## Who needs it and why
Glazing contractors and rental fleets set heavy panes inside finished buildings, where no crane can go. They buy site machines from our catalogue. They want a battery-powered, walk-behind vacuum lifter with which one operator carries, raises and places a pane.

## What it must do
- Carry 280 kg with the pane held close, and 160 kg at full reach, at least 0.9 m ahead of the front wheels.
- Stand a static test at 1.25 times either load, and warn before it tips.
- Stay upright with a full pane facing sideways.
- Raise the pane's centre to 2.4 m and tilt the pane through 130° or more.
- Turn the pane from portrait to landscape, and to face sideways.
- Shift a held pane sideways by 80 mm or more, for fitting.
- Travel at 5 km/h empty; creep with a pane and stop within 0.4 m.

## Where it works
- Level indoor floors, dust and splashes.
- Wheels and chassis at most 700 mm wide; passes an 800 mm doorway empty.
- Travel height at most 1,700 mm; mass at most 600 kg.
- Fifteen panes on a charge; recharges overnight from 230 V.

## Holding the glass
- EN 13155: hold twice the rated load.
- If half the vacuum system fails, the rest still holds the pane. Light and sound warn, even when the supply is lost.
- Takes standard 300 mm suction cups, sold separately: about 50 mm deep, six M6 screws on a 56 mm circle.

## Making and cost
- 150 a year, at a factory cost of €12,000 or less.
- We are a welding and sheet-metal shop. There is money for jigs, none for dies or moulds.
- Assembly must keep up with three machines a week.

**Design reasoning**

## What a pane out in front asks for
I measure from the front axle, over which the machine would tip. The boom's reach puts the cup faces 0.76 m ahead of it drawn in and 1.26 m run out. The load moments are 280 × 0.76 = 213 kg·m and 160 × 1.26 = 202 kg·m. The 1.25 test raises them to 266 and 252. The second is harder, because the boom's own mass has moved out too.

## Four choices of layout

| Question | Chosen | Rejected, and why |
|---|---|---|
| What balances the pane | Steel plates at the rear, on both sides of the mast | Feet ahead of the wheels: they meet the wall being glazed |
| What lifts and reaches | Telescopic boom | Upright mast: it must itself telescope to lift to 2.4 m within the travel height, and still needs a slide for the reach |
| Where to shift sideways | Chassis slides on the front axle | Slide at the head: its mass hangs at full reach |
| How to tilt | Actuator, lever and chain | Actuator straight on the head: 153° is too much for one crank |

## Counterweight
Each 20 mm plate weighs 12.2 kg (77,900 mm² × 20 × 7.85e-6). Eighteen make 220 kg, centred 905 mm behind the axle. At 400 mm behind, the same moment would take 498 kg and break the mass limit. I estimate tipping at 416 kg drawn in and 219.5 kg run out. One plate fewer per side costs 24.4 × 0.905 / 1.26 = 17.5 kg at full reach. That leaves 202 kg, and two kilograms above the test load is too thin for an estimate. Hence nine plates a side, for a machine of about 550 kg.

With the boom level and the head turned sideways, the common centre of mass lies about 126 mm off the middle, and the line between front and rear wheels about 185 mm. Shifting the chassis 50 mm toward the pane cuts the second to 185 × (247 - 50) / 247 = 148 mm, as each front wheel stands 247 mm out. Raising the boom brings the pane back to where the wheels' triangle is narrower, and near the top that margin is gone. Two hinged legs therefore put rollers 580 mm out, 11 mm above the floor. A switch on each leg must bar side shift and any rise above level until both are out, which takes 1.2 m of floor, and sound the alarm if one is folded with the boom up.

## Boom, mast and beam
The boom pivots 1,100 mm up and swings from -30° to +63°. Two actuators push 413 mm ahead of the pivot. With the boom level, their push less the weight pulls the pivot up and back at about 11.5°. The mast leans 12°, so that pull runs along it. At the top of the lift the mast's foot bends with about 3.4 kN·m: 3.4e6 / 58,900 = 58 MPa in a 120 × 80 × 5 tube.

An 80 × 5 tube slides in a 100 × 4 tube on acetal pads. Fully out, the pads are still 360 mm apart and the rear ones carry about 2,600 / 0.36 = 7.2 kN.

Drawn in, the boom lifts a pane's centre only to 2.28 m. So the rating lets 280 kg run out 150 mm with the boom at 63°, for 2.28 + 0.15 × sin 63° = 2.41 m. It must be drawn in again before the boom is lowered.

- **Stability:** the pane moves 0.15 × cos 63° = 68 mm forward, to about 55 mm ahead of the axle, against 760 mm with the boom level. Turned sideways, it comes forward to where the legs' support is wider.
- **Lift:** with about 80 kg of boom and frame, each actuator needs 360 × 9.81 × 0.068 / (2 × 0.208) = 580 N more, or 8.1 kN. The 350 kg test load would make that 9.9 kN, so the static test has to cover this position.
- **Telescope:** 360 × 9.81 × sin 63° = 3.1 kN, and about 1.5 kN of friction at the pads.
- **If it is lowered run out:** the pane ends 0.91 m ahead of the axle, where I estimate the warning at 294 kg and tipping at 334 kg. That is short of the 350 kg test load, and 280 kg sets off no alarm. Nothing in the model prevents it yet: position switches on telescope and boom and a selector for heavy panes must bar lowering until the boom is drawn in, and running out below the top.

## Tilting through 153°
The lever turns 102°, and sprockets of 15 and 10 teeth make that 153°. The rated pane and frame load the head with about 1,450 N·m. On a pitch radius of 51.4 mm the chain pulls 28 kN, a fifth of its 145 kN. It is a single strand and so a single load path. If it breaks, the pane swings down. The model has no catch for the head, and whether it needs one must be settled before release. Lifting chains need a factor of four, and this one has about five. Two screws push the tilt pin forward to tighten it.

The 350 kg test load adds 70 × 9.81 × 0.5 = 343 N·m at the head. At the ends of the range the actuator then needs 16.5 × 1,793 / 1,450 = 20.4 kN, more than its 20. It takes a stronger actuator, or a longer lever with a longer stroke to keep the 153°.

| Axis | Needs, about | Has |
|---|---|---|
| Lift, each actuator | 8.1 kN, at the top with 280 kg run out 150 mm | 10 kN |
| Telescope | 4.6 kN, in the same place | 6 kN |
| Tilt | 13.6 kN upright, 16.5 kN at the ends | 20 kN |
| Side shift | 1 to 1.5 kN | 4 kN |
| Travel, laden | 150 N | 400 N from the motor, 410 N from grip |

Swing and rotation stay manual, each held by an index plunger every 45°. Two motors fewer serve the cost aim.

## Front axle
A 35 mm axle and a 25 mm guide shaft slide in dry bushes, 50 mm each way. The axle is thinnest at its 25 mm journals. With a full pane facing sideways and the chassis shifted toward it, one wheel takes about 6 kN: 6,000 × 42 / 1,530 = 165 MPa. For the wheel that is 6,000 / 9.81 = 612 kg, and the model specifies wheels for 500 kg. They must be bought for at least 650 kg, in the same size.

## The rear wheel also weighs
One bought wheel drives, brakes and steers. Its post can drop 3 mm in its bushes. When the load has nearly lifted the wheel, the drive unit sinks away from an inductive switch. That sets off the alarm and leaves only moves that shorten the reach. It saves a load cell.

The price is grip: a rated load leaves only 70 to 100 kg on this wheel. Hence creep at 0.4 m/s with a pane on, and level floors only.

## Vacuum and frame
Four cups sit on a spine with two sliding crossbars. Two circuits, each with its own pump, check valve and reservoir, serve two diagonal cups each, so either pair straddles the pane's centre. At -0.6 bar a cup pulls 4.2 kN. With friction of 0.5, four hold 8.5 kN and two hold 4.2 kN, against a pane of 2.75 kN.

Crossbars and cup holders are clamped by friction. If a clamp is loose, the 10 mm pin of an index plunger still joins each sleeve to its tube. Even the whole pane puts only 2,750 / 78.5 = 35 MPa of shear on one pin. The spine has holes for it every 56 mm, the crossbars every 50 mm.

## Pieces and how they are made
At 150 a year with no dies, nearly everything of our own starts as tube, plate, sheet or bar.

| Pieces | Material | Process | What it asks of the shape |
|---|---|---|---|
| Beam, mast, booms, spine, crossbars | S355 tube | Sawn, drilled in jigs | Straight lengths, plain cuts |
| Gussets, cheeks, forks, flanges | S355 plate | Laser | Flat; critical bores finished after welding |
| Hood, battery box, lid | DC01, 2 mm | Laser, brake | Straight folds |
| Bush housings | S355 | Turned | Stock left for boring after welding |
| Pins, axle, post, spindle | 42CrMo4 | Turned; running shafts ground | Plain steps; tapped, threaded or grooved ends |
| Weight plates | S235, 20 mm | Laser | One outline for all 18 |
| Slide pads | Acetal | Milled | Flat, fixings below the sliding face |
| Cup discs | Aluminium 6061-T6 | Turned, milled | Round face with seal groove |

Actuators, drive wheel, front wheels, chain, sprockets, pumps, valve and switchgear are bought.

## Power, cables and hoses
Two 12 V, 60 Ah batteries in series feed an 80 A main fuse. Either emergency stop drops the drives and applies the brake, while pumps and alarm stay live. If the vacuum supply fails, a 9 V cell feeds the sounder and the red LED built into it; the 24 V red lamp would stay dark.

The vacuum hoses and the cables to the front run inside the beam. Conduit hangs in loops beside the telescope, and coiled hoses cross to the frame.

## Assembly and service
1. Weld the chassis and finish its bores; paint it with the bores masked; press in the bushes.
2. Fit axle, wheels, legs, rear drive and tiller.
3. Bolt on vacuum unit, batteries and control box.
4. Slide the booms together, then pin in boom and actuators.
5. Rivet the chain round its sprockets on the bench and slide the tilt drive in whole.
6. Add fork and frame, fit the covers, and hang the weights.

The control box opens with the weights on. Shims take up wear at the slide pads.

## Check against the brief

| Target | Verdict |
|---|---|
| 280 kg close, 160 kg at reach | Drives sufficient by calculation; to be tested |
| Reach 0.9 m | Met: 1.03 m to the bare discs |
| 1.25 static test | Missed at the ends of the tilt, where the actuator needs 20.4 kN and has 20; otherwise to be tested: estimated 416 kg against 350, and 219.5 against 200; with 350 kg run out 150 mm at the top, each lift actuator takes 9.9 kN of its 10 |
| Warning before tipping | To be tested: estimated at 367 and 190.5 kg |
| Pane facing sideways | Missed until the leg switches are in, as a pane can be raised with the legs folded, and until the front wheels are for 650 kg, as one takes 612; then to be tested, legs out |
| Centre at 2.4 m | Met by calculation: 2.72 m with 160 kg, run out; 2.41 m with 280 kg and the 150 mm of run-out that the rating allows at the top, against 2.28 m drawn in |
| Tilt 130° | Met: 153° |
| Portrait, landscape and sideways | Met, by hand |
| Side shift 80 mm | Met: 100 mm, legs out |
| 5 km/h empty | Met by the drive's rating: 6 km/h |
| Stop within 0.4 m | To be tested: 400 N on about 830 kg gives 0.17 m |
| Width 700 mm | Met: 623 mm centred, about 650 mm fully shifted |
| 800 mm doorway | Met: about 670 mm with cups, head turned sideways |
| Height 1,700 mm | Met: 1,530 mm, boom 11.5° down, spine upright |
| Mass 600 kg | Met: specified at 550 kg; the parts add up to about 548 kg |
| 15 panes a charge | To be tested: about 2.2 Ah each, 33 of 60 Ah |
| Overnight charge | Met after 15 panes: 33 Ah at 8 A take about 5 hours with losses, and the slow finish a few more |
| EN 13155; half the vacuum lost | To be tested: factors 3.1 and 1.5 |
| Light and sound without supply | To be tested: the 9 V cell feeds the sounder and its red LED, both made for 6 to 28 V |
| €12,000 | Not costed: parts and hours have to be priced before release; served by two manual axes, no load cell, and no dies or moulds |
| Three machines a week | To be tested; served by units built on the bench |
| Standard 300 mm cups | Met: six 6.6 mm holes for M6 on a 56 mm circle |
| Dust and splashes | Not shown: charger, sounder and glands have a protection class; drive unit, actuators, pumps, control box and the tiller's controls still need one specified |

The weak spots are the margin at full reach, which rests on an estimate, the run-out that the heaviest panes need at the top, the lightly loaded braking wheel, the single chain, and crossbars held by friction clamps. The clamps need a slip test, even with the pins behind them.

The model that follows doesn't have the leg switches yet. Their places on the forks, their leads, and their inputs and logic on the actuator board have to be worked out, and they hold up its release. So do the front wheels, which it still specifies for 500 kg, the tilt actuator, and the missing interlock against a heavy pane run out below the top.

design.py (build123d, millimetres) builds the pieces and their assembly, and ends with product, the parts list, where each made piece names the folder of its shop programs. Its other words: bodies: what moves as one, the first standing still; joins: how the copies of a body hold; joints: a tree, each at 0 in the pose drawn; stops: copies that meet at the end of a range; loops: pins that close a linkage; couples: gears, screws, belts and cables; rolls: how it runs on the floor; springs: their two ends; cables: drawn only; order: each copy with the way it comes from, and how far; show: about six seconds of the product at work; along: threaded on before the wire is fixed; carries: the load of its use; yearly: how many are made in a year; spec: the ratings, loads, sizes and flows of such a product; drives: what moves each axis; tools: tool points with their payload; harnesses: wires and cables with their ends, holds and runs, cut to length. Part 1 of 6:

FILE: design.py
"""Walk-behind glazing robot, 280 kg. x runs across the machine, y backward from the front axle, z up from the floor."""
from math import acos, asin, atan2, cos, degrees, hypot, pi, radians, sin, tan

from build123d import *


# ---- Pose
BOOM_ANGLE, BOOM_LOW, BOOM_HIGH = -11.5, -30, 63
RUN_OUT, TELESCOPE_STROKE = 100, 500
HEAD_ANGLE, TILT_BACK, TILT_FORWARD = -3, 49, 104
STEER_ANGLE, STEER_LOCK = 22, 90
TILLER_ANGLE, TILLER_FOLD = 10, 20  # the fold ends a finger's gap short of the boom's tail
SHIFT = 50

# ---- Standard parts
PITCH = {3: 0.5, 4: 0.7, 5: 0.8, 6: 1, 8: 1.25, 10: 1.5, 12: 1.75, 16: 2, 20: 2.5, 9.73: 0.907, 13.16: 1.337}
G18, G14, FINE = 9.73, 13.16, 1.5  # pipe threads G1/8 and G1/4; pitch of M16 fine
HEXAGON = {4: (7, 2.8, 3.2, 5), 6: (10, 4, 5.2, 7), 8: (13, 5.3, 6.8, 0), 10: (16, 6.4, 8.4, 11.4), 12: (18, 7.5, 10.8, 14.4), 16: (24, 10, 14.8, 19.6), 20: (30, 12.5, 18, 24)}  # flats, head, nut, lock nut
SLIP, WELD_GAP, END_PLAY = 0.06, 0.25, 0.4  # off a running shaft; round a piece welded into a hole; along a pin
PIN_PROUD = 0.7  # each end of a pin clears its coated fork on the largest tube, so that the end bolts seat on the pin
PIVOT_SHIM_T = 1  # DIN 988, chosen from 0.5 to 1.5 to leave 0.2 to 0.6 of end play
SEAT_PRESS, PLUG_PRESS = 0.015, 0.08  # off a bearing seat, M7; on a plastic tube plug, whose ribs stand 1 proud and fold over

# ---- Front axle and side shift
WHEEL_D, TYRE_W, RIM_D, HALF_TRACK = 360, 80, 234, 247
AXLE_Z = WHEEL_D / 2
AXLE_D, GUIDE_D, JOURNAL_D, GUIDE_Y = 35, 25, 25, 72
AXLE_TUBE_D, GUIDE_TUBE_D, GUIDE_HALF, OVERRUN = 48, 38, 153, 2  # the end switches open 2 before the plates meet the tubes
AXLE_HOUSING, GUIDE_HOUSING = (AXLE_TUBE_D, 36, 39, 31), (GUIDE_TUBE_D, 26, 28, 26)  # outside, bore, seat and its depth
SHOULDER_X, END_PLATE_T, AXLE_HALF = GUIDE_HALF + SHIFT + OVERRUN, 12, 289
HUB_IN, HUB_OUT, BEARING_W, RING_D, WHEEL_CAP_T = 222, 290, 15, 33, 14
SHIFT_Z, SHIFT_FOOT_X, SHIFT_EYE_X, LUG_T, LUG_Y = 265, 122, -185, 6, 14

# ---- Chassis
FRAME_LOW, FRAME_TOP, FRAME_W, FRAME_H, FRAME_WALL = 110, 230, 80, 120, 5
NOSE_Y, NOSE_HALF, FRONT_T, WALL_T = -128, 152, 8, 8
OUTRIGGER_Y, OUTRIGGER_T, OUTRIGGER_X = 188, 10, 278
PIVOT_Y, PIVOT_Z, MAST_LEAN, MAST_TOP = 1020, 1100, 12, 42
MAST_FOOT = (FRAME_LOW - PIVOT_Z) / cos(radians(MAST_LEAN))
PIVOT_D, PIVOT_SEAT, BOSS_D, PIVOT_BOSS_L, HUB_L = 25, 28, 48, 94.4, 74.4
LIFT_FOOT, LIFT_X, CROSS_PIN_D = (450, 180), 100, 35
BEAM_PORTS, PORT_D, MAST_PORT_D = (88, 131, 680), 36, 50  # cable and hose ways
HOSE_X, HOSE_ENTRY, HOSE_HOLE = 16, -75, 20
THREAD_BOSS_D, THREAD_BOSS_L, LEG_SLEEVE_D = 16, 12, 24  # welded flush into beam and legs
DRIVE_LOOM_D, TILLER_LOOM_D, SENSOR_LEAD_D = 12, 7, 6
EARTH_AT, LOCK_WASHER_T, TERMINAL_T = (5, -490), 0.6, 1  # its pad is masked from the paint
LOOM_CLIPS = [(-34, -785, 180, DRIVE_LOOM_D), (-20, -420, 90, TILLER_LOOM_D), (35, -695, 170, SENSOR_LEAD_D)]
PEG_D, PEG_WALL, PEG_L, PEG_RISE, PEG_AT = 42, 3, 180, 29, (-28, -172)
LEG_PIVOT, LEG_LEAN, LEG_OPEN = (225, 240, 160), 17, 95
LEG_W, LEG_WALL, LEG_HEEL, LEG_L, FORK_T, LEG_STOP_R = 50, 4, 24, 350, 8, 30
HINGE_HOLE, FRICTION_T, ROLLER_D, ROLLER_W, ROLLER_BORE, STUB_T = 16.25, 3, 75, 35, 20.5, 6
FORK_GAP, FORK_R, NOTCH_R = LEG_W / 2 + FRICTION_T, 56, 44
LATCH_T, LATCH_PLAY, LATCH_PIN, LATCH_HOLE, LATCH_HEEL, LATCH_TAIL, LATCH_TOP, LATCH_TAB = 10, 0.5, (92, 35), 6.3, 60, 128, 43, (40, 24, 3)
LATCH_LIFT = degrees(asin((LATCH_PIN[1] - LEG_W / 2) / (LATCH_TAIL - LATCH_PIN[0])))  # until its tail meets the leg
LATCH_SPRING_Y, LATCH_SPRING_D, LATCH_SPRING_HOLE, LATCH_WIRE, LATCH_COILS, LATCH_SPRING_FREE = 112, 15, 17, 1.4, 14, 72
LATCH_SPRING_L = LATCH_PIN[1] + LEG_W / 2 - LEG_WALL

# ---- Counterweights
WEIGHT_T, WEIGHT_COUNT, WEIGHT_X = 20, 9, 80  # they hold 1.25 times the rated load, run out and on its cups
WEIGHT_RODS, WEIGHT_ROD_D, WEIGHT_BAR_D = ((860, 472), (980, 472)), 30, 40
WEIGHT_OUTLINE = [(715, 224, 12), (853, 224, 12), (890, 397, 35), (1124, 397, 12), (1124, 567, 12), (788, 567, 20)]
WEIGHT_GRIP, WEIGHT_WASHER_D, WEIGHT_WASHER_T = (920, 527, 155, 31), 42, 6

# ---- Covers, batteries and vacuum unit
SHEET_T, SHEET_R = 2, 2
BOX_HALF, BOX_FRONT, BOX_REAR, BOX_TOP = 262, 178, 396, 466
BOX_Y, BOX_BOLTS = (BOX_FRONT + BOX_REAR) / 2, (210, 365)
LID_GAP, LID_LIP, LID_Z, LID_SCREW_Z = 1.6, 22, BOX_TOP + 1, 455
HOOD_LINE = [(BOX_FRONT, 410), (BOX_FRONT, 442), (25, 432), (-55, 405), (-108, 355), (NOSE_Y - SHEET_T, 290), (NOSE_Y - SHEET_T, 112)]
HOOD_SCREW_X, HOOD_SCREW_Z, HOOD_REAR_Z, HOOD_WASHER_T, LID_WASHER_T = 118, 138, 423, 2, 1.6
BATTERY, BATTERY_X, BATTERY_Y, POLE = (242, 175, 180), 138.7, 268, (95, -55)
BATTERY_TOP, BATTERY_GLAND, CHOCK_T, HOLD_DOWN_T, FUSE_X, FUSE_SCREW = FRAME_TOP + SHEET_T + BATTERY[2], (24, 428), 4, 6, 62, 36
CHARGE_GLAND = (0, 390)
RACK_T, RACK_HALF, RACK_LINE, RACK_BOLTS = 3, 138, [(42, 392), (42, FRAME_TOP), (176, FRAME_TOP)], (57, 164)
TANK_X, TANK_Z, TANK_D, TANK_L, TANK_PORT, TANK_SCREW = 70, 352, 90, 125, (42, 12), (22, -16)
PUMP_X, PUMP_Y, PUMP_FEET, BUFFER_H = 112, 138, [(x, y) for x in (-50, 12) for y in (-28, 28)], 15
PUMP_Z, PUMP_H, SHIFT_LEAD, LEAD_HOLE = FRAME_TOP + RACK_T + BUFFER_H, 58, (77, SHIFT_Z), 18

# ---- Steering and tiller
STEER_Y, HEAD_TUBE_D, HEAD_LOW, HEAD_TOP = 1050, 48, 395, 572
POST_SEAT, BUSH_PROUD = 34, 2  # the post turns and slides in two greased PTFE-lined bushes
HEAD_HOUSING = (HEAD_TUBE_D, 32, POST_SEAT, 25)
POST_D, POST_TOP_D, DRIVE_TOP, POST_FLANGE_D, POST_FLANGE_T, DRIVE_BOLT, STOP_R, STOP_D, STOP_EAR = 30, 25, 365, 156, 12, 38, 60, 18, 74
WHEEL_FLOAT, SENSOR_AT, SENSOR_GAP, SENSOR_L = 3, (-62, -33), 1, 45  # as the rear wheel goes light, its post drops away from the overload switch
DRIVE_WHEEL_D, DRIVE_WHEEL_W = 250, 75
BLOCK_LOW, BLOCK_H, BLOCK_W, BLOCK_FRONT, BLOCK_REAR, KEY_Z = HEAD_TOP + BUSH_PROUD + WHEEL_FLOAT, 45, 50, -28, 80, 598
KEY_L, KEY_W, KEY_DEPTH, KEY_RISE = 36, 8, 4, 3.3  # DIN 6885
TILLER_HINGE, TILLER_T, TILLER_DEPTH, COVER_T, COVER_START = 55, 4, 56, 2, 50
TILLER_RUN = (70, (90, 60), 180, (220, -52), 70)  # straights, and bends as radius and angle
TILLER_X = BLOCK_W / 2 + FRICTION_T
HEEL_R, HEEL_RUN = 20, 22  # the heel clears the top plate at full lock, also when the post has dropped
TILLER_STOP_D, TILLER_STOP_ARM, TILLER_CLIP = 12, 16, (54, 8, -15, TILLER_LOOM_D)
BAR_D, BAR_WALL, BAR_HALF, GRIP_L, GRIP_BORE, SWITCH_X = 22, 3, 235, 115, 21.3, 95
TILLER_NOSE, SPEED_SWITCH_S, STATION_SWITCH_TURN, STATION_SWITCH_SAG, TOGGLE_HOLE, TOGGLE_DEPTH = 40, 165, 14, 0.4, 12.5, 16
BELLY_HALF, BELLY_DEPTH, BELLY_LOW, BELLY_SCREW_X = 62, 28, -18, 48  # its pad is the rearmost part of the machine

# ---- Boom: u forward from the pivot, v up
BOOM_V, OUTER_W, OUTER_WALL, OUTER_TAIL, OUTER_MOUTH, COLLAR_L, COLLAR_WALL = 145, 100, 4, -100, 960, 70, 4
COLLAR_W, COLLAR_HOLE = 110, 12.5
COLLAR_PLAY = (COLLAR_W - OUTER_W) / 2 - COLLAR_WALL  # the collar is clamped up against the loaded underside for welding
INNER_W, INNER_WALL, INNER_TAIL, INNER_NOSE, NOSE_MITRE = 80, 5, 130, 1121, 24
PAD_L, FRONT_PAD_W, REAR_PAD_W, PAD_T, PAD_WEAR = 60, 76, 56, 5.5, 1.5  # screws and inserts lie PAD_WEAR or more under the sliding face
PAD_SHIM_T, PAD_SINK = 0.3, 11.2 + 2 * PAD_WEAR  # up to four shims go under a pad, to leave 0.2 of play
FRONT_PAD_SCREWS, REAR_PAD_SCREWS = [(15, 30), (15, -30)], [(16, 0), (-16, 0)]
FRONT_PAD_U, REAR_PAD_U = OUTER_MOUTH - COLLAR_L / 2, INNER_TAIL + 35
GUSSET_T, GUSSET_OUTLINE = 8, [(-92, 160, 10), (-92, -28, 25), (5, -76, 45), (290, 100, 20), (280, 160, 20)]
TRUNNION_U, TRUNNION_FOOT, EYE_U, BRIDGES = 413, 6, 385, (70, 760)
LIFTING_EYE = (84, 72, 36, 44)  # foot, height to the hole, radius round it, hole
EYE_GUARD_R, EYE_GUARD_ARC, EYE_GUARD_LIP, EYE_GUARD_L = 22, 120, 6, 64
BOOM_TOP = BOOM_V + OUTER_W / 2
PIPE_D, PIPE_WALL, PIPE_V, PIPE_START, PIPE_CORNER, PIPE_TURN, PIPE_R, PIPE_END = 12, 1.5, 208, 6, 815, 50, 30, 62
VALVE_U, VALVE, GAUGE_PORT = -50, (80, 70, 38), (8, 23)
VALVE_SPOOL, VALVE_LOCK = -10, (-84, 241)
CHEEK_T, NOSE_R = 10, 68  # the cheeks shroud the chain
TELESCOPE_FOOT, TELESCOPE_EYE, TILT_FOOT, TILT_PIN = (145, 48), (1100, 48), (567, 270), (1380, 81)
CHEEK_OUTLINE = [(1075, 23, 10), (1075, 239, 25), (540, 239, 8), (540, 298, 8), (1058, 298, 20)]
CHEEK_X = INNER_W / 2 + CHEEK_T
TENSION_U, TENSION_X, TENSION_T, TILT_CAP_D, TILT_CAP_T, TILT_CAP_SEAT = 1322, 63.5, 15, 50, 19, 15
TILT_CAP_FLAT = 24  # takes the whole tip of the tension screw, at 220 MPa
CONDUIT_D, CLIP_POST_H = 22, 40
P_CLIP = {6: (11, 1.2, 10, 4.4), 7: (11.5, 1.2, 10, 4.4), 12: (14, 1.2, 10, 4.4), 22: (19, 1.4, 12, 5.3)}  # by cable: reach to the screw, band, width, hole
BOOM_CLIPS, CHEEK_CLIPS, GUSSET_CLIP = [(470, 176, 0), (690, 164, 0)], [(1100, 128, 66), (930, 256, 260), (1025, 277, -10), (1150, 215, -35)], (130, 135, 25)  # u, v, heading

# ---- Actuators
EYE_PIN_D, EYE_D, ROD_D, CASE_W, MOTOR_OFFSET, TILT_MOTOR_OFFSET = 20, 40, 35, 76, 74, 95
LIFT_CLOSED, LIFT_STROKE, TILT_CLOSED, TILT_STROKE = 848, 600, 524, 300
TELESCOPE_CLOSED = TELESCOPE_EYE[0] - TELESCOPE_FOOT[0] - RUN_OUT
MOTOR_END, SHORT_MOTOR_END, SPACER_D, SPACER_WALL = 250, 205, 27, 3

# ---- Tilt chain, ISO 606 100H; it pulls 28 to 30 kN at the rated load, a fifth of its breaking load
CHAIN_PITCH, CHAIN_ROLLER, CHAIN_LINKS, LEVER_TEETH, KNUCKLE_TEETH, TOOTH_W, TOOTH_TIP = 31.75, 19.05, 22, 15, 10, 17.6, 7
CHAIN_INSIDE, CHAIN_PLATE, CHAIN_PIN = 19.05, (30.1, 24, 4.8), (9.54, 43.6)  # plate: height, waist and thickness
CHAIN_CENTRES, CHAIN_SLOPE, CHAIN_RATIO = 148.7, -13, LEVER_TEETH / KNUCKLE_TEETH
LEVER_PIN = (TILT_PIN[0] - CHAIN_CENTRES * cos(radians(CHAIN_SLOPE)), TILT_PIN[1] - CHAIN_CENTRES * sin(radians(CHAIN_SLOPE)))
LEVER_L, LEVER_T, LEVER_X, LEVER_MIDDLE, ROD_WASHER_T = 192, 10, 24, 87.5, 3
LEVER_ANGLE = LEVER_MIDDLE + (HEAD_ANGLE + (TILT_FORWARD - TILT_BACK) / 2) / CHAIN_RATIO

# ---- Head and yoke: f forward from the tilt pin, h up
KNUCKLE_X, KNUCKLE_T, KNUCKLE_R = 24, 10, 40
HEAD_T, FLANGE_F, FLANGE_D, FLANGE_T, FLANGE_BOLT = 12, 95, 160, 10, 47
SWING_F, SWING_BOSS_D, SWING_BOSS_L, SECTOR_R, SECTOR_H, SWING_INDEX_R = 145, 44, 56.6, 68, 16, 50
SMALL_PLUNGER, LARGE_PLUNGER = (10, 16, 19, 8), (16, 24, 27, 12)  # pin, thread, flats and travel; the swing's pin takes up to 17 kN
FORK_H, FORK_F, ROTOR_D, ROTOR_INDEX_R, INDEX_HOLE, SECTOR_HOLE = 30, 227, 150, 60, 10.6, 16.25
PLUNGER_TRAVEL, SWING_TRAVEL, SWING_THREAD, SWING_PITCH = SMALL_PLUNGER[3], LARGE_PLUNGER[3], LARGE_PLUNGER[1], 2
INDEX_F, INDEX_T, SPINE_HUB_D, SPINE_HUB_L = 241.2, 8, 45, 62
SPINE_W, SPINE_WALL, SPINE_HALF, SPINE_STOP = 50, 4, 600, 575
SPINE_F = INDEX_F + INDEX_T + SPINE_W / 2
SPINDLE_D, SPINDLE_SEAT, SPINDLE_END = 35, 39, INDEX_F + SPINE_HUB_L + 2.2
SPINDLE_HEAD, SPINDLE_PILOT, SPINDLE_FILLET, SPINDLE_WASHER_T = 52, 40, 2, 4  # 145 MPa at the fillet under the rated load
SLEEVE_WALL, SLEEVE_PLAY, SLEEVE_W, SLEEVE_L, HOLDER_W, HOLDER_L = 4, 1, 60, 100, 50, 50  # tube with its inner weld bead removed
CROSSBAR_W, CROSSBAR_WALL, CROSSBAR_HALF, CROSSBAR_STOP, CROSSBAR_H = 40, 3, 385, 361, (353, -409)
HOLDER_X, STEM_GUIDE_D, STEM_GUIDE_L, STEM_D, STEM_BORE, STEM_TRAVEL = 328, 28, 70, 17, 8, 15
STEM_TAIL, STEM_NOSE, STEM_SLOT, FITTING_H = 23, 19, (22, 4, 2.7), 21
SPRING_FREE, SPRING_COILS, SEAL_D, SEAL_GROOVE, FACE_RING_D, FACE_RING, CUP_SEAT, CUP_HOLE = 72, 8, 27, (4, 2.3), 83, (4, 1), (70, 1), 6.6
SPRING_L, SPRING_D, SPRING_WIRE, DISC_D, DISC_T, DISC_HUB, CUP_CIRCLE = 57, 26, 2.5, 125, 10, 12, 56
CLAMP_BOSS_D, CLAMP_BOSS_H, CLAMP_TURN = 20, 10, 90  # each screw bears on a corner and wedges the tube into the opposite one
BAR_CLAMP, HOLDER_CLAMP = (25, 92), (30, 78)  # stud and lever
LOCK_BOSS_D, LOCK_BOSS_H, SPINE_LOCKS, CROSSBAR_LOCKS = 24, 9, range(129, 466, 56), range(78, 329, 50)  # a plunger pins each sleeve to its tube, should the clamp be loose
HEAD_BOX, HEAD_BOX_F, HEAD_BOX_X, HEAD_BOX_H = (100, 88, 68), 75, 114, -4

# ---- Coiled hoses: a point of the lead, the ends of the coil, its turns, the points of the tail; and their tees as place, stem and run
HOSE_D, HOSE_BORE, COIL_D, TEE_ARM, TEE_SOCKET, COUPLER_L = 8, 5, 60, 21, 12, 32
RED_COIL = ((122, 30, 1080), (122, 45, 965), (122, 72, 550), 10.75, [(80, -215, 555)])
BLUE_COIL = ((-150, 75, 1075), (-125, 40, 1030), (-125, -230, 975), 9.25, [(-50, -370, 1055), (130, -420, 1055)])
TEE_PLACES = [((-110, -490, 615), (0.55, 0.8, -0.2), (0, 0, 1)), ((200, -372, 888), (0, -0.2, 1), (0, -1, 0))]

# ---- Control box: X forward from the mast, Y up along it, Z toward its lid
CASE, CASE_WALL, CASE_SEAM, CASE_LOW = (240, 360, 120), 3, 42, -672
CASE_BOLTS = [(y, z) for y in (45, 315) for z in (-20, 20)]
LID_SCREWS = [(x, y) for x in (10, 230) for y in (10, 350)]
PANEL_Z, PANEL_SCREWS = -50, [(x, y) for x in (30, 210) for y in (32, 328)]
STANDOFF_H, BOARD_T = 8, 1.6
ACTUATOR_BOARD, ACTUATOR_BOARD_AT = (200, 94), (14, 50)
ACTUATOR_BOARD_HOLES = [(x, y) for x in (4.5, 117, 195.5) for y in (4.5, 89.5)]
MOTOR_PLUGS, CONTROL_PLUGS, SUPPLY_PLUG = [(x, 16) for x in (171, 135, 99, 56, 20)], [(73, 11), (33, 11), (157, 11), (146, 79)], (119, 74)
VACUUM_BOARD, VACUUM_BOARD_AT = (84, 100), (144, 160)
VACUUM_BOARD_HOLES = [(x, y) for x in (4.5, 79.5) for y in (4.5, 95.5)]
VACUUM_PLUGS = [(12, 84), (14, 11), (37, 11), (61, 11)]
CONTROLLER_AT, CONTACTOR_AT, FUSE_BLOCK_AT = (76, 200), (52, 282), (142, 290)
GEAR_SCREWS = [(x + s * reach, y) for (x, y), reach in ((CONTROLLER_AT, 56), (CONTACTOR_AT, 32), (FUSE_BLOCK_AT, 41)) for s in (-1, 1)]
LAMP_Y, GAUGE_Y, SOUNDER_X, ISOLATOR_X, CONDUIT_GLAND = (300, 222), 66, 206, 88, (44, -26)
GLANDS = [(x, z) for x in (204, 162, 120, 78, 36) for z in (-24, 18)]
CHARGER, CHARGER_AT, CHARGER_SCREW, GUARD_S = (115, 170, 50), (76, 220), 92, -340
STOP_AT = (44, 310)  # on the lid, clear of the boom and behind the lift actuator
TRANSMITTER_AT, TRANSMITTER_STOP_X, HANDSET_T, MAGNET_X, MAGNET_T = (15, -210), 52, 24, 45, 5  # parked on the mast's far flank
MAINS_AT, MAINS_D, MAINS_OFF = (185, 28), 48, 36

NEAR, FAR, BACK, AHEAD, UP, DOWN = (1, 0, 0), (-1, 0, 0), (0, 1, 0), (0, -1, 0), (0, 0, 1), (0, 0, -1)
SIDES = (1, -1)
STANDING = (Align.CENTER, Align.CENTER, Align.MIN)
FLIP = Rot(180, 0, 0)


# ---- Features
def at(origin, z=UP, x=None):
    """A place whose z axis points along z."""
    z = Vector(z).normalized()
    return Plane(origin, x_dir=x or (BACK if abs(z.X) > 0.999 else Vector(NEAR) - z * z.X), z_dir=z).location


def polar(r, angle, centre=(0, 0)):
    return centre[0] + r * cos(radians(angle)), centre[1] + r * sin(radians(angle))


def mast_y(z, ahead):
    """Where a line along the mast, so far ahead of its middle, passes the height z."""
    return PIVOT_Y - (PIVOT_Z - z) * tan(radians(MAST_LEAN)) - ahead / cos(radians(MAST_LEAN))


def outline(corners, plane=Plane.XY):
    """A closed sketch through corners (x, y) or (x, y, radius)."""
    if sum(a[0] * b[1] - a[1] * b[0] for a, b in zip(corners, [*corners[1:], corners[0]])) < 0:
        corners = corners[::-1]
    with BuildSketch(plane, mode=Mode.PRIVATE) as sketch:
        Polygon(*[c[:2] for c in corners], align=None)
        for c in corners:
            if len(c) > 2:
                fillet(sketch.vertices().sort_by_distance((*c[:2], 0))[0], c[2])
    return sketch.sketch


def link(r0, r1, length):
    """A sketch round two circles: r0 at the origin, r1 at x = length."""
    lean = 90 - degrees(asin((r0 - r1) / length))
    with BuildSketch(mode=Mode.PRIVATE) as sketch:
        with BuildLine():
            heel = ThreePointArc(polar(r0, lean), (-r0, 0), polar(r0, -lean))
            toe = ThreePointArc(polar(r1, -lean, (length, 0)), (length + r1, 0), polar(r1, lean, (length, 0)))
            Line(heel @ 1, toe @ 0)
            Line(toe @ 1, heel @ 0)
        make_face()
    return sketch.sketch


def taper(r, half, length):
    """A sketch that widens from a circle at the origin to a straight end at x = length."""
    touch = degrees(atan2(half, length) + acos(r / hypot(half, length)))
    with BuildSketch(mode=Mode.PRIVATE) as sketch:
        with BuildLine():
            nose = ThreePointArc(polar(r, touch), (-r, 0), polar(r, -touch))
            Polyline(nose @ 1, (length, -half), (length, half), nose @ 0)
        make_face()
    return sketch.sketch


def inset(line, by):
    """The line moved to its left."""
    normals = [Vector(a[1] - b[1], b[0] - a[0]).normalized() for a, b in zip(line, line[1:])]
    shifts = [(m + n) * (by / (1 + m.dot(n))) for m, n in zip([normals[0], *normals], [*normals, normals[-1]])]
    return [(p[0] + s.X, p[1] + s.Y) for p, s in zip(line, shifts)]


def folded(line, thick, radius, plane):
    """The section of a sheet whose outside follows a line that turns left at each bend."""
    inner = inset(line, thick)[::-1]
    return outline([line[0], *[(*p, radius + thick) for p in line[1:-1]], line[-1], inner[0], *[(*p, radius) for p in inner[1:-1]], inner[-1]], plane)


def hollow(w, h, wall, plane=Plane.XY):
    """The section of a cold-formed tube, EN 10219."""
    with BuildSketch(plane, mode=Mode.PRIVATE) as sketch:
        RectangleRounded(w, h, 2 * wall)
        RectangleRounded(w - 2 * wall, h - 2 * wall, wall, mode=Mode.SUBTRACT)
    return sketch.sketch


def corner(w, wall):
    """From the middle of a square tube to the crest of its corner."""
    return (w / 2 - 2 * wall) / cos(pi / 4) + 2 * wall


def half_section(rows):
    """Half the section of a round piece, from rows of (diameter, z) or (diameter, z, radius)."""
    return outline([(d / 2, *rest) for d, *rest in rows], Plane.XZ)


def holes(d, *places):
    """Holes along z, right through."""
    with Locations(*[tuple(p) for p in places]):
        Cylinder(d / 2, 3000, mode=Mode.SUBTRACT)


def rod(start, way, d, length, mode=Mode.ADD):
    with Locations(at(start, way)):
        Cylinder(d / 2, length, align=STANDING, mode=mode)


def drill(start, way, d, depth):
    rod(start, way, d, depth, Mode.SUBTRACT)


def tap(start, way, d, depth):
    """A blind tapped hole, drilled three pitches deeper."""
    drill(start, way, d, depth)
    drill(start, way, round(d - PITCH[d], 1), depth + 3 * PITCH[d])


def block(x, y, z, radius=0, along=Axis.Z, mode=Mode.ADD):
    """A box over three ranges, its edges along one axis rounded."""
    solid = Solid.make_box(x[1] - x[0], y[1] - y[0], z[1] - z[0], Plane((x[0], y[0], z[0])))
    add(solid.fillet(radius, solid.edges().filter_by(along)) if radius else solid, mode=mode)


def hexagon(flats, low, high, mode=Mode.ADD):
    extrude(outline([polar(flats / 2 / cos(pi / 6), 60 * k) for k in range(6)], Plane.XY.offset(low)), high - low, mode=mode)


def ring(outside, bore, length, edge=0.0):
    with BuildPart() as part:
        Cylinder(outside / 2, length, align=STANDING)
        if bore:
            holes(bore, (0, 0))
        if edge:
            chamfer(part.edges().filter_by(GeomType.CIRCLE).group_by(SortBy.RADIUS)[-1], edge)
    return part.part


def housing(outside, bore, seat, depth, length):
    """A tube about its middle, with a seat and a lead-in at each end."""
    end = [(bore, length / 2 - depth), (seat, length / 2 - depth), (seat, length / 2 - 1), (seat + 2, length / 2), (outside - 1, length / 2), (outside, length / 2 - 0.5)]
    with BuildPart() as part:
        revolve(half_section(end + [(d, -z) for d, z in end[::-1]]), Axis.Z)
    return part.part


def boss(outside, seat, length):
    """A tube about its middle, bored H7 right through, with a lead-in at each end."""
    end = [(seat, length / 2 - 1), (seat + 2, length / 2), (outside - 1, length / 2), (outside, length / 2 - 0.5)]
    with BuildPart() as part:
        revolve(half_section(end + [(d, -z) for d, z in end[::-1]]), Axis.Z)
    return part.part


def shaft(steps, thread):
    """A shaft about its middle, from steps of (diameter, half length), with a lead-in and a tapped hole at each end."""
    end = []
    for (d, z), (_, start) in zip(steps, [(0, None), *steps]):
        end += ([] if start is None else [(d, start)]) + [(d, z - 1), (d - 2, z)]
    half = steps[-1][1]
    with BuildPart() as part:
        revolve(half_section([*end, (0, half), (0, -half), *[(d, -z) for d, z in end[::-1]]]), Axis.Z)
        for s in SIDES:
            tap((0, 0, s * half), (0, 0, -s), thread, 2 * thread + 2)
    return part.part


def clip_screw(u, v, heading, d=CONDUIT_D):
    return polar(P_CLIP[d][0], heading - 90, (u, v))


def stop_hole(mouth, out, wall):
    """For a countersunk rivet nut M6 in a yoke tube."""
    with Locations(at(mouth, out)):
        CounterSinkHole(4.5, 6, wall, counter_sink_angle=90)


def pad_holes(u, screws, width, d, depth):
    """Holes in each wall of a boom tube, for the screws of a slide pad."""
    for v, w in ((1, 0), (0, 1), (-1, 0), (0, -1)):
        for along, across in screws:
            drill((u + along, v * width / 2 + w * across, w * width / 2 + v * across), (0, -v, -w), d, depth)


# ---- Chassis
def make_beam():
    with BuildPart() as beam:
        extrude(hollow(FRAME_W, FRAME_H, FRAME_WALL, Plane((0, NOSE_Y + FRONT_T, FRAME_LOW + FRAME_H / 2), x_dir=FAR, z_dir=BACK)), 950)
        split(bisect_by=Plane((0, mast_y(0, FRAME_H / 2), 0), z_dir=(0, *polar(1, 180 - MAST_LEAN))))
        for y, z, d in ((0, AXLE_Z, AXLE_TUBE_D), (GUIDE_Y, AXLE_Z, GUIDE_TUBE_D), (*LIFT_FOOT, CROSS_PIN_D)):
            drill((FRAME_W / 2, y, z), FAR, d + WELD_GAP, FRAME_W)
        for y, d in [(y, THREAD_BOSS_D + WELD_GAP) for y in DECK_BOSSES] + [(y, PORT_D) for y in BEAM_PORTS]:
            drill((0, y, FRAME_TOP), DOWN, d, FRAME_WALL)
    return beam.part


def make_mast():
    with BuildPart() as mast:
        extrude(hollow(FRAME_H, FRAME_W, FRAME_WALL, Plane.XZ.offset(-MAST_TOP)), 1100)
        split(bisect_by=Plane((0, MAST_FOOT, 0), z_dir=(*polar(1, 90 - MAST_LEAN), 0)))
        holes(BOSS_D + WELD_GAP, (0, 0))
        weight_rod = Vector(PIVOT_Y - WEIGHT_RODS[0][0], WEIGHT_RODS[0][1] - PIVOT_Z).rotate(Axis.Z, -MAST_LEAN)
        holes(WEIGHT_BAR_D + WELD_GAP, weight_rod)
        drill((FRAME_H / 2, MAST_FOOT + 48, 0), FAR, MAST_PORT_D, FRAME_WALL)
        for y, z in CASE_BOLTS:
            drill((FRAME_H / 2, CASE_LOW + y, z), FAR, 5, FRAME_WALL)
        for clip in LOOM_CLIPS:
            drill((*clip_screw(*clip), FRAME_W / 2), DOWN, 4, FRAME_WALL)
        for s in SIDES:
            drill((-FRAME_H / 2, HOSE_ENTRY, s * HOSE_X), NEAR, HOSE_HOLE, FRAME_WALL)
    return mast.part


def make_mast_cap():
    with BuildPart() as cap:
        with BuildSketch():
            RectangleRounded(FRAME_H - 4, FRAME_W - 4, 8)
        extrude(amount=4)
    return cap.part


def make_mast_gusset():
    with BuildPart() as gusset:
        extrude(outline([(630, 135, 8), (mast_y(135, 0), 135, 8), (mast_y(305, 0), 305, 8), (mast_y(305, 60), 305, 8), (630, 222, 8)]), LUG_T)
    return gusset.part


def make_side_wall():
    with BuildPart() as wall:
        block((NOSE_Y, OUTRIGGER_Y), (FRAME_LOW - AXLE_Z, FRAME_TOP - AXLE_Z), (0, WALL_T))
        holes(AXLE_TUBE_D + WELD_GAP, (0, 0))
        holes(GUIDE_TUBE_D + WELD_GAP, (GUIDE_Y, 0))
    return wall.part


def make_front_plate():
    with BuildPart() as plate:
        block((WALL_T - NOSE_HALF, NOSE_HALF - WALL_T), (0, FRAME_H), (0, FRONT_T))
        holes(8, *[(s * HOOD_SCREW_X, HOOD_SCREW_Z - FRAME_LOW) for s in SIDES])
    return plate.part


def make_outrigger_plate():
    with BuildPart() as plate:
        extrude(outline([(FRAME_W / 2, FRAME_LOW), (200, FRAME_LOW), (OUTRIGGER_X - 22, 98, 5), (OUTRIGGER_X + 5, 190, 5), (NOSE_HALF + 10, FRAME_TOP), (FRAME_W / 2, FRAME_TOP)]), OUTRIGGER_T)
    return plate.part


def make_leg_fork():
    root = OUTRIGGER_Y + OUTRIGGER_T - LEG_PIVOT[1]
    with BuildPart() as fork:
        with BuildSketch():
            Circle(FORK_R)
            add(outline([(-38, root), (2 * FORK_R, root), (2 * FORK_R, 2 * FORK_R), (-38, 2 * FORK_R)]), mode=Mode.INTERSECT)
            with PolarLocations(FORK_R, 2, 90 - LEG_OPEN, 2 * LEG_OPEN):  # notches for the latch, open and folded
                Rectangle(2 * (FORK_R - NOTCH_R), LATCH_T + 2 * LATCH_PLAY, mode=Mode.SUBTRACT)
        extrude(amount=FORK_T)
        holes(HINGE_HOLE, (0, 0))
        with BuildSketch():  # the stop screw's slot ends past centre, so that the floor holds the leg open
            SlotArc(Edge.make_circle(LEG_STOP_R, start_angle=90.5 - LEG_OPEN, end_angle=89.5), 13.6)
        extrude(amount=FORK_T, mode=Mode.SUBTRACT)
    return fork.part


def make_axle_tube():
    return housing(*AXLE_HOUSING, 2 * GUIDE_HALF)


def make_guide_tube():
    return housing(*GUIDE_HOUSING, 2 * GUIDE_HALF)


def make_pivot_boss():
    return boss(BOSS_D, PIVOT_SEAT, PIVOT_BOSS_L)


def make_lift_pin():
    return shaft([(CROSS_PIN_D, LIFT_X - EYE_D / 2 - END_PLAY), (EYE_PIN_D, LIFT_X + EYE_D / 2 + END_PLAY)], 10)


def make_weight_rod():
    return shaft([(WEIGHT_BAR_D, WEIGHT_X), (WEIGHT_ROD_D, WEIGHT_X + WEIGHT_COUNT * WEIGHT_T - 2)], 12)


def make_shift_foot():
    wall, low = NOSE_HALF - WALL_T - SHIFT_FOOT_X, 208 - SHIFT_Z
    with BuildPart() as foot:
        extrude(outline([(FRAME_W / 2 - SHIFT_FOOT_X, low), (wall, low), (wall, 16, 10), (-15, 16, 10), (-15, low + 20, 3), (FRAME_W / 2 - SHIFT_FOOT_X, low + 12)]), LUG_T)
        holes(10.5, (0, 0))
    return foot.part


def make_steering_cheek():
    low, top = HEAD_LOW + WALL_T, HEAD_TOP - LUG_T
    with BuildPart() as cheek:
        extrude(outline([(mast_y(low, -15), low, 6), (STEER_Y + 5, low), (STEER_Y + 5, top), (mast_y(top, -15), top, 6)]), WALL_T)
        holes(WEIGHT_BAR_D + WELD_GAP, WEIGHT_RODS[1])
    return cheek.part


def make_steering_stop_plate():
    front, half, ear = mast_y(HEAD_LOW + WALL_T, -FRAME_H / 2) - STEER_Y, FRAME_W / 2 + WALL_T, STOP_EAR
    with BuildPart() as plate:
        extrude(outline([(-half, front), (half, front), (ear, -50), (ear, -STOP_D / 2, 4), (-ear, -STOP_D / 2, 4), (-ear, -50)]), WALL_T)
        Cylinder(half + 2, WALL_T, align=STANDING)
        holes(HEAD_TUBE_D + WELD_GAP, (0, 0))
        holes(12.5, SENSOR_AT)
    return plate.part


def make_steering_top_plate():
    half = FRAME_W / 2 + WALL_T
    with BuildPart() as plate:
        block((-half, half), (mast_y(HEAD_TOP, -FRAME_H / 2) - STEER_Y, 0), (0, LUG_T))
        Cylinder(half, LUG_T, align=STANDING)
        holes(HEAD_TUBE_D + WELD_GAP, (0, 0))
    return plate.part


def make_steering_head():
    return housing(*HEAD_HOUSING, HEAD_TOP - HEAD_LOW)


def make_charger_guard():
    side, case = FRAME_W / 2, CASE[2] / 2 + 2
    with BuildPart() as guard:
        extrude(outline([(-45, side), (55, side), (55, case, 3), (165, case, 3), (165, 114, 10), (60, 114, 20), (-45, side + 12, 5)]), 4)
    return guard.part


def make_stowage_peg():
    with BuildPart() as peg:
        rod((0, 0, -PEG_D), UP, PEG_D, PEG_L + PEG_D)
        holes(PEG_D - 2 * PEG_WALL, (0, 0))
        split(bisect_by=Plane((0, 0, 0), z_dir=(0, -sin(radians(PEG_RISE)), cos(radians(PEG_RISE)))))
    return peg.part


def make_tapped_pad():
    with BuildPart() as pad:
        block((-8, 8), (-24, 8), (0, LUG_T), 3)
        holes(5, (0, 0))
    return pad.part


def make_weight_washer():
    return ring(WEIGHT_WASHER_D, 13, WEIGHT_WASHER_T)


def make_weight_plate():
    y, z, length, width = WEIGHT_GRIP
    with BuildPart() as weight:
        with BuildSketch():
            add(outline(WEIGHT_OUTLINE))
            with Locations((y, z)):
                SlotOverall(length, width, mode=Mode.SUBTRACT)
        extrude(amount=WEIGHT_T)
        holes(WEIGHT_ROD_D + 1, *WEIGHT_RODS)
    return weight.part


# ---- Front axle and legs
def make_axle():
    return shaft([(AXLE_D - SLIP, SHOULDER_X), (JOURNAL_D, AXLE_HALF)], 12)  # journals for bearings 6205


def make_guide_shaft():
    return shaft([(GUIDE_D - SLIP, SHOULDER_X)], 10)


def make_end_plate():
    with BuildPart() as plate:
        extrude(link(28, 18, GUIDE_Y), END_PLATE_T)
        holes(JOURNAL_D + 0.3, (0, 0))
        holes(11, (GUIDE_Y, 0))
    return plate.part


def make_shift_plate():
    top = SHIFT_Z - AXLE_Z + 15
    with BuildPart() as plate:
        extrude(outline([(-28, -28, 24), (GUIDE_Y + 18, -18, 16), (GUIDE_Y + 18, 16, 16), (24, top, 4), (-28, top, 6)]), END_PLATE_T)
        holes(JOURNAL_D + 0.3, (0, 0))
        holes(11, (GUIDE_Y, 0))
    return plate.part


def make_shift_lug():
    root = -SHOULDER_X - SHIFT_EYE_X
    with BuildPart() as lug:
        extrude(outline([(root, -15), (15, -15, 12), (15, 15, 12), (root, 15)]), LUG_T)
        holes(10.5, (0, 0))
    return lug.part


def make_axle_ring():
    return ring(RING_D, JOURNAL_D + 0.2, HUB_IN - SHOULDER_X - END_PLATE_T, 0.3)


def make_bearing_spacer():
    return ring(RING_D, JOURNAL_D + 0.2, HUB_OUT - HUB_IN - 2 * BEARING_W, 0.3)


def make_wheel_cap():
    return ring(RING_D, 13, WHEEL_CAP_T, 0.5)


def make_leg():
    with BuildPart() as leg:
        extrude(hollow(LEG_W, LEG_W, LEG_WALL, Plane.XZ.offset(-LEG_L)), LEG_L + LEG_HEEL)
        holes(LEG_SLEEVE_D + WELD_GAP, (0, 0))
        drill((0, LEG_STOP_R, -LEG_W / 2), UP, THREAD_BOSS_D + WELD_GAP, LEG_WALL)
        drill((0, LATCH_SPRING_Y, LEG_W / 2), DOWN, LATCH_SPRING_HOLE, LEG_WALL)
    return leg.part


def make_leg_latch():
    """Its nose drops into a notch of the upper fork; a tang under its tail seats the spring."""
    (pin, level), nose, seat = LATCH_PIN, NOTCH_R + 2, LATCH_SPRING_Y
    tang = [(seat - 3, level), (seat - 3, level - 5), (seat + 3, level - 5), (seat + 3, level)]
    with BuildPart() as latch:
        extrude(outline([(nose, FORK_GAP), (LATCH_HEEL, FORK_GAP), (LATCH_HEEL + 3, LEG_W / 2), (pin - 14, LEG_W / 2), (pin + 6, FORK_GAP), (pin + 11, level), *tang,
                         (LATCH_TAIL, level), (LATCH_TAIL, LATCH_TOP), (nose, LATCH_TOP, 5)]), LATCH_T / 2, both=True)
        holes(LATCH_HOLE, LATCH_PIN)
    return latch.part


def make_latch_tab():
    w, l, t = LATCH_TAB
    with BuildPart() as tab:
        block((-w / 2, w / 2), (-l, 0), (0, t), 3)
    return tab.part


def make_latch_ear():
    end = LATCH_PIN[0] + 10
    with BuildPart() as ear:
        extrude(outline([(LATCH_HEEL, LEG_W / 2), (end, LEG_W / 2), (end, LATCH_TOP, 6), (LATCH_HEEL, LATCH_TOP, 4)]), FORK_T)
        holes(LATCH_HOLE, LATCH_PIN)
    return ear.part


def make_latch_spring():
    return ring(LATCH_SPRING_D, LATCH_SPRING_D - 2 * LATCH_WIRE, LATCH_SPRING_L)


def make_leg_sleeve():
    return ring(LEG_SLEEVE_D, HINGE_HOLE, LEG_W, 2)  # chamfered for a weld that is dressed flush


def make_thread_boss():
    return ring(THREAD_BOSS_D, 8, THREAD_BOSS_L, 2)  # chamfered for a weld that is dressed flush


def make_roller_stub():
    end = STUB_T + ROLLER_W + END_PLAY
    with BuildPart() as stub:
        revolve(half_section([(0, 0), (56, 0), (56, STUB_T - 1), (54, STUB_T), (20, STUB_T), (20, end - 1), (18, end), (0, end)]), Axis.Z)
        tap((0, 0, end), DOWN, 10, 22)
    return stub.part


def make_leg_roller():
    return ring(ROLLER_D, ROLLER_BORE, ROLLER_W, 4)


# ---- Covers and brackets
def make_hood():
    with BuildPart() as hood:
        extrude(folded(HOOD_LINE, SHEET_T, SHEET_R, Plane.YZ), NOSE_HALF, both=True)
        for s in SIDES:
            drill((s * HOOD_SCREW_X, NOSE_Y, HOOD_SCREW_Z), AHEAD, 9, SHEET_T)
            drill((s * HOOD_SCREW_X, BOX_FRONT, HOOD_REAR_Z), AHEAD, 8.7, SHEET_T)  # for clinch nuts M6
    return hood.part


def make_hood_flank():
    inner, low = inset(HOOD_LINE, SHEET_T), FRAME_TOP + 0.5
    with BuildPart() as flank:
        extrude(outline([(inner[0][0], low), *[(*p, SHEET_R) for p in inner[1:-1]], (NOSE_Y, low)]), SHEET_T)
    return flank.part


def make_notched_flank():
    with BuildPart() as flank:
        add(make_hood_flank())
        block((-42, 42), (FRAME_TOP - 20, SHIFT_Z + 25), (0, SHEET_T), 6, mode=Mode.SUBTRACT)  # way for the shift lugs
    return flank.part


def make_battery_tray():
    line = [(-BOX_HALF, BOX_TOP), (-BOX_HALF, FRAME_TOP), (BOX_HALF, FRAME_TOP), (BOX_HALF, BOX_TOP)]
    with BuildPart() as tray:
        extrude(folded(line, SHEET_T, SHEET_R, Plane.XZ), BOX_REAR - BOX_Y - SHEET_T, both=True)
        holes(9, *[(0, y - BOX_Y) for y in (*BOX_BOLTS, BATTERY_Y)])
    return tray.part


def battery_wall(d, x, z, *more):
    bend = SHEET_R + SHEET_T
    with BuildPart() as wall:
        extrude(outline([(-BOX_HALF, BOX_TOP), (-BOX_HALF, FRAME_TOP, bend), (BOX_HALF, FRAME_TOP, bend), (BOX_HALF, BOX_TOP)]), SHEET_T)
        holes(8.7, (0, LID_SCREW_Z))  # for a clinch nut M6
        holes(d, (x, z), (-x, z), *more)
    return wall.part


def make_battery_front():
    return battery_wall(6.6, HOOD_SCREW_X, HOOD_REAR_Z)


def make_battery_rear():
    return battery_wall(20.2, *BATTERY_GLAND, CHARGE_GLAND)


def make_battery_lid():
    x, y = BOX_HALF + LID_GAP + SHEET_T, BOX_REAR - BOX_Y + LID_GAP + SHEET_T
    with BuildPart() as lid:
        for half, length, plane in ((x, y, Plane.XZ), (y, x, Plane.YZ)):
            line = [(half, SHEET_T - LID_LIP), (half, SHEET_T), (-half, SHEET_T), (-half, SHEET_T - LID_LIP)]
            extrude(folded(line, SHEET_T, SHEET_R, plane), length - SHEET_R - SHEET_T - 1, both=True)
        drill((0, y, LID_SCREW_Z - LID_Z), AHEAD, 6.6, 2 * y)
    return lid.part


def make_battery_chock():
    gap, back = BATTERY_X - BATTERY[0] / 2 + 1.7, BATTERY_Y + BATTERY[1] / 2 - 1.7
    half = [(gap, BOX_BOLTS[0] - 15, 4), (gap, back, 4), (200, back, 4), (200, back + 30, 4)]
    with BuildPart() as chock:
        extrude(outline(half + [(-x, y, r) for x, y, r in half[::-1]]), CHOCK_T)
        holes(9, *[(0, y) for y in (*BOX_BOLTS, BATTERY_Y)])
    return chock.part


def make_battery_clamp():
    with BuildPart() as clamp:
        block((-110, 110), (-15, 15), (0, HOLD_DOWN_T), 5)
        holes(9, (0, 0))
        holes(4, *[(FUSE_X + s * FUSE_SCREW, 0) for s in SIDES])
    return clamp.part


def make_pump_rack():
    with BuildPart() as rack:
        extrude(folded(RACK_LINE, RACK_T, RACK_T, Plane.YZ), RACK_HALF, both=True)
        block((-23, 23), (BEAM_PORTS[0] - 22, BEAM_PORTS[1] + 22), (FRAME_TOP, FRAME_TOP + RACK_T), 20, mode=Mode.SUBTRACT)
        holes(9, *[(0, y) for y in RACK_BOLTS])
        drill((SHIFT_LEAD[0], RACK_LINE[0][0], SHIFT_LEAD[1]), BACK, LEAD_HOLE, RACK_T)
        for s in SIDES:
            holes(4.5, *[(s * (PUMP_X + x), PUMP_Y + y) for x, y in PUMP_FEET])
            for x, z, d in [(k * TANK_PORT[0], TANK_PORT[1], 22) for k in (-1, 0, 1)] + [(k * TANK_SCREW[0], TANK_SCREW[1], 6.6) for k in SIDES]:
                drill((s * TANK_X + x, RACK_LINE[0][0], TANK_Z + z), BACK, d, RACK_T)
    return rack.part


def make_mounting_panel():
    with BuildPart() as panel:
        block((10, CASE[0] - 8), (22, CASE[1] - 22), (-SHEET_T, 0), 4)
        holes(4.5, *PANEL_SCREWS)
        holes(5.4, *GEAR_SCREWS)  # for clinch nuts M4
        holes(4.2, *STANDOFFS)  # for clinch standoffs M3
    return panel.part


def board(size, fixings):
    with BuildPart() as part:
        block((0, size[0]), (0, size[1]), (0, BOARD_T))
        holes(3.2, *fixings)
    return part.part


def make_actuator_board():
    return board(ACTUATOR_BOARD, ACTUATOR_BOARD_HOLES)


def make_vacuum_board():
    return board(VACUUM_BOARD, VACUUM_BOARD_HOLES)


# ---- Steering and tiller
def make_steering_post():
    seat, step, d, top_d = HEAD_LOW - BUSH_PROUD - DRIVE_TOP, BLOCK_LOW - DRIVE_TOP, POST_D - SLIP, POST_TOP_D - SLIP
    top = step + BLOCK_H - 2
    with BuildPart() as post:
        revolve(half_section([(0, 0), (38, 0), (40, 1), (40, seat), (d, seat), (d, step - 0.5), (d - 1, step), (top_d, step), (top_d, top - 1), (top_d - 2, top),
                              (16.4, top), (16.4, top + 5), (20, top + 5), (20, top + 31), (16, top + 33), (0, top + 33)]), Axis.Z)
        with BuildSketch(Plane((0, POST_TOP_D / 2, KEY_Z - DRIVE_TOP), x_dir=UP, z_dir=AHEAD)):
            SlotOverall(KEY_L, KEY_W)  # keyway DIN 6885
        extrude(amount=KEY_DEPTH, mode=Mode.SUBTRACT)
    return post.part


def make_post_flange():
    with BuildPart() as flange:
        Cylinder(POST_FLANGE_D / 2, POST_FLANGE_T, align=STANDING)
        holes(40 + WELD_GAP, (0, 0))
        holes(11, *DRIVE_BOLTS)
        holes(STOP_D + WELD_GAP, (0, STOP_R))
    return flange.part


def make_steering_stop():
    return ring(STOP_D, 0, HEAD_LOW + WALL_T - 1 - DRIVE_TOP)


def make_tiller_block():
    with BuildPart() as part:
        block((-BLOCK_W / 2, BLOCK_W / 2), (BLOCK_FRONT, BLOCK_REAR), (0, BLOCK_H))
        holes(POST_TOP_D, (0, 0))
        block((-KEY_W / 2, KEY_W / 2), (0, POST_TOP_D / 2 + KEY_RISE), (0, BLOCK_H), mode=Mode.SUBTRACT)  # keyway DIN 6885
        drill((BLOCK_W / 2, TILLER_HINGE, BLOCK_H / 2), FAR, HINGE_HOLE, BLOCK_W)
    return part.part


def tiller_stations():
    """The places where the tiller's straights and bends meet, each headed along it."""
    places = [Location()]
    for step in TILLER_RUN:
        if isinstance(step, tuple):
            r = step[0] if step[1] > 0 else -step[0]
            places.append(places[-1] * Pos(0, r) * Rot(0, 0, step[1]) * Pos(0, -r))
        else:
            places.append(places[-1] * Pos(step, 0))
    return places


def tiller_band(low, high, start):
    """A sketch between two lines that run beside the tiller's middle."""
    places = [Pos(start, 0), *tiller_stations()[1:]]
    edges = [[(p * Pos(0, off)).position for p in places] for off in (low, high)]
    with BuildSketch(mode=Mode.PRIVATE) as sketch:
        with BuildLine():
            for points in edges:
                for step, a, b in zip(TILLER_RUN, points, points[1:]):
                    last = TangentArc(a, b, tangent=last % 1) if isinstance(step, tuple) else Line(a, b)
            for k in (0, -1):
                Line(edges[0][k], edges[1][k])
        make_face()
    return sketch.sketch

def make_tiller_cheek():
    places = tiller_stations()
    r = TILLER_RUN[1][0]
    with BuildPart() as cheek:
        extrude(tiller_band(-TILLER_DEPTH / 2, TILLER_DEPTH / 2, HEEL_RUN), TILLER_T, dir=UP)
        extrude(taper(HEEL_R, TILLER_DEPTH / 2, HEEL_RUN), TILLER_T, dir=UP)
        with Locations(places[-1]):
            Box(TILLER_NOSE, TILLER_DEPTH, TILLER_T, align=(Align.MIN, Align.CENTER, Align.MIN))
        holes(HINGE_HOLE, (0, 0))
        holes(TILLER_STOP_D + WELD_GAP, *TILLER_STOPS)
        holes(BAR_D + WELD_GAP, places[-1].position)
        holes(4, clip_screw(*TILLER_CLIP))
        holes(22, *[(places[1] * Pos(0, r) * Rot(0, 0, a) * Pos(0, -r)).position for a in (8, 34)], *[(places[2] * Pos(40 * k, 0)).position for k in range(4)])
    return cheek.part


def toggle_seats():
    """Where the speed switch and the station switch stand on the cover."""
    places, r = tiller_stations(), TILLER_RUN[3][0]
    return [place * at((0, TILLER_DEPTH / 2, 0), BACK) for place in (places[2] * Pos(SPEED_SWITCH_S, 0), places[4] * Pos(0, -r) * Rot(0, 0, STATION_SWITCH_TURN) * Pos(0, r))]


def make_tiller_cover():
    with BuildPart() as cover:
        extrude(tiller_band(TILLER_DEPTH / 2 - COVER_T, TILLER_DEPTH / 2, COVER_START), TILLER_X, both=True)
        with Locations(*toggle_seats()):
            Hole(TOGGLE_HOLE / 2, 2 * COVER_T)
    return cover.part


def make_belly_plate():
    with BuildPart() as plate:
        block((-TILLER_DEPTH / 2, TILLER_DEPTH / 2 - 2), (-BELLY_HALF, BELLY_HALF), (0, TILLER_T), 6)
        holes(4.5, *[(BELLY_LOW, s * BELLY_SCREW_X) for s in SIDES])
        holes(10.5, (BELLY_LOW, 0))
    return plate.part


def make_tiller_stop():
    return ring(TILLER_STOP_D, 0, 2 * (TILLER_X + TILLER_T))


def make_handlebar():
    return ring(BAR_D, BAR_D - 2 * BAR_WALL, 2 * BAR_HALF)


def make_pendant_holder():
    with BuildPart() as holder:
        extrude(folded([(-33, 24), (-33, 0), (33, 0), (33, 24)], SHEET_T, SHEET_R, Plane.YZ), 50, both=True)
        holes(4.5, (38, 12), (38, -12))
    return holder.part


# ---- Outer boom
def make_outer_boom():
    with BuildPart() as boom:
        extrude(hollow(OUTER_W, OUTER_W, OUTER_WALL, Plane.YZ.offset(OUTER_TAIL)), OUTER_MOUTH - OUTER_TAIL)
        pad_holes(FRONT_PAD_U, FRONT_PAD_SCREWS, OUTER_W, 5.5, OUTER_WALL)
        for s in SIDES:
            drill((VALVE_U + 20, OUTER_W / 2, s * 29), AHEAD, 4, OUTER_WALL)
    return boom.part
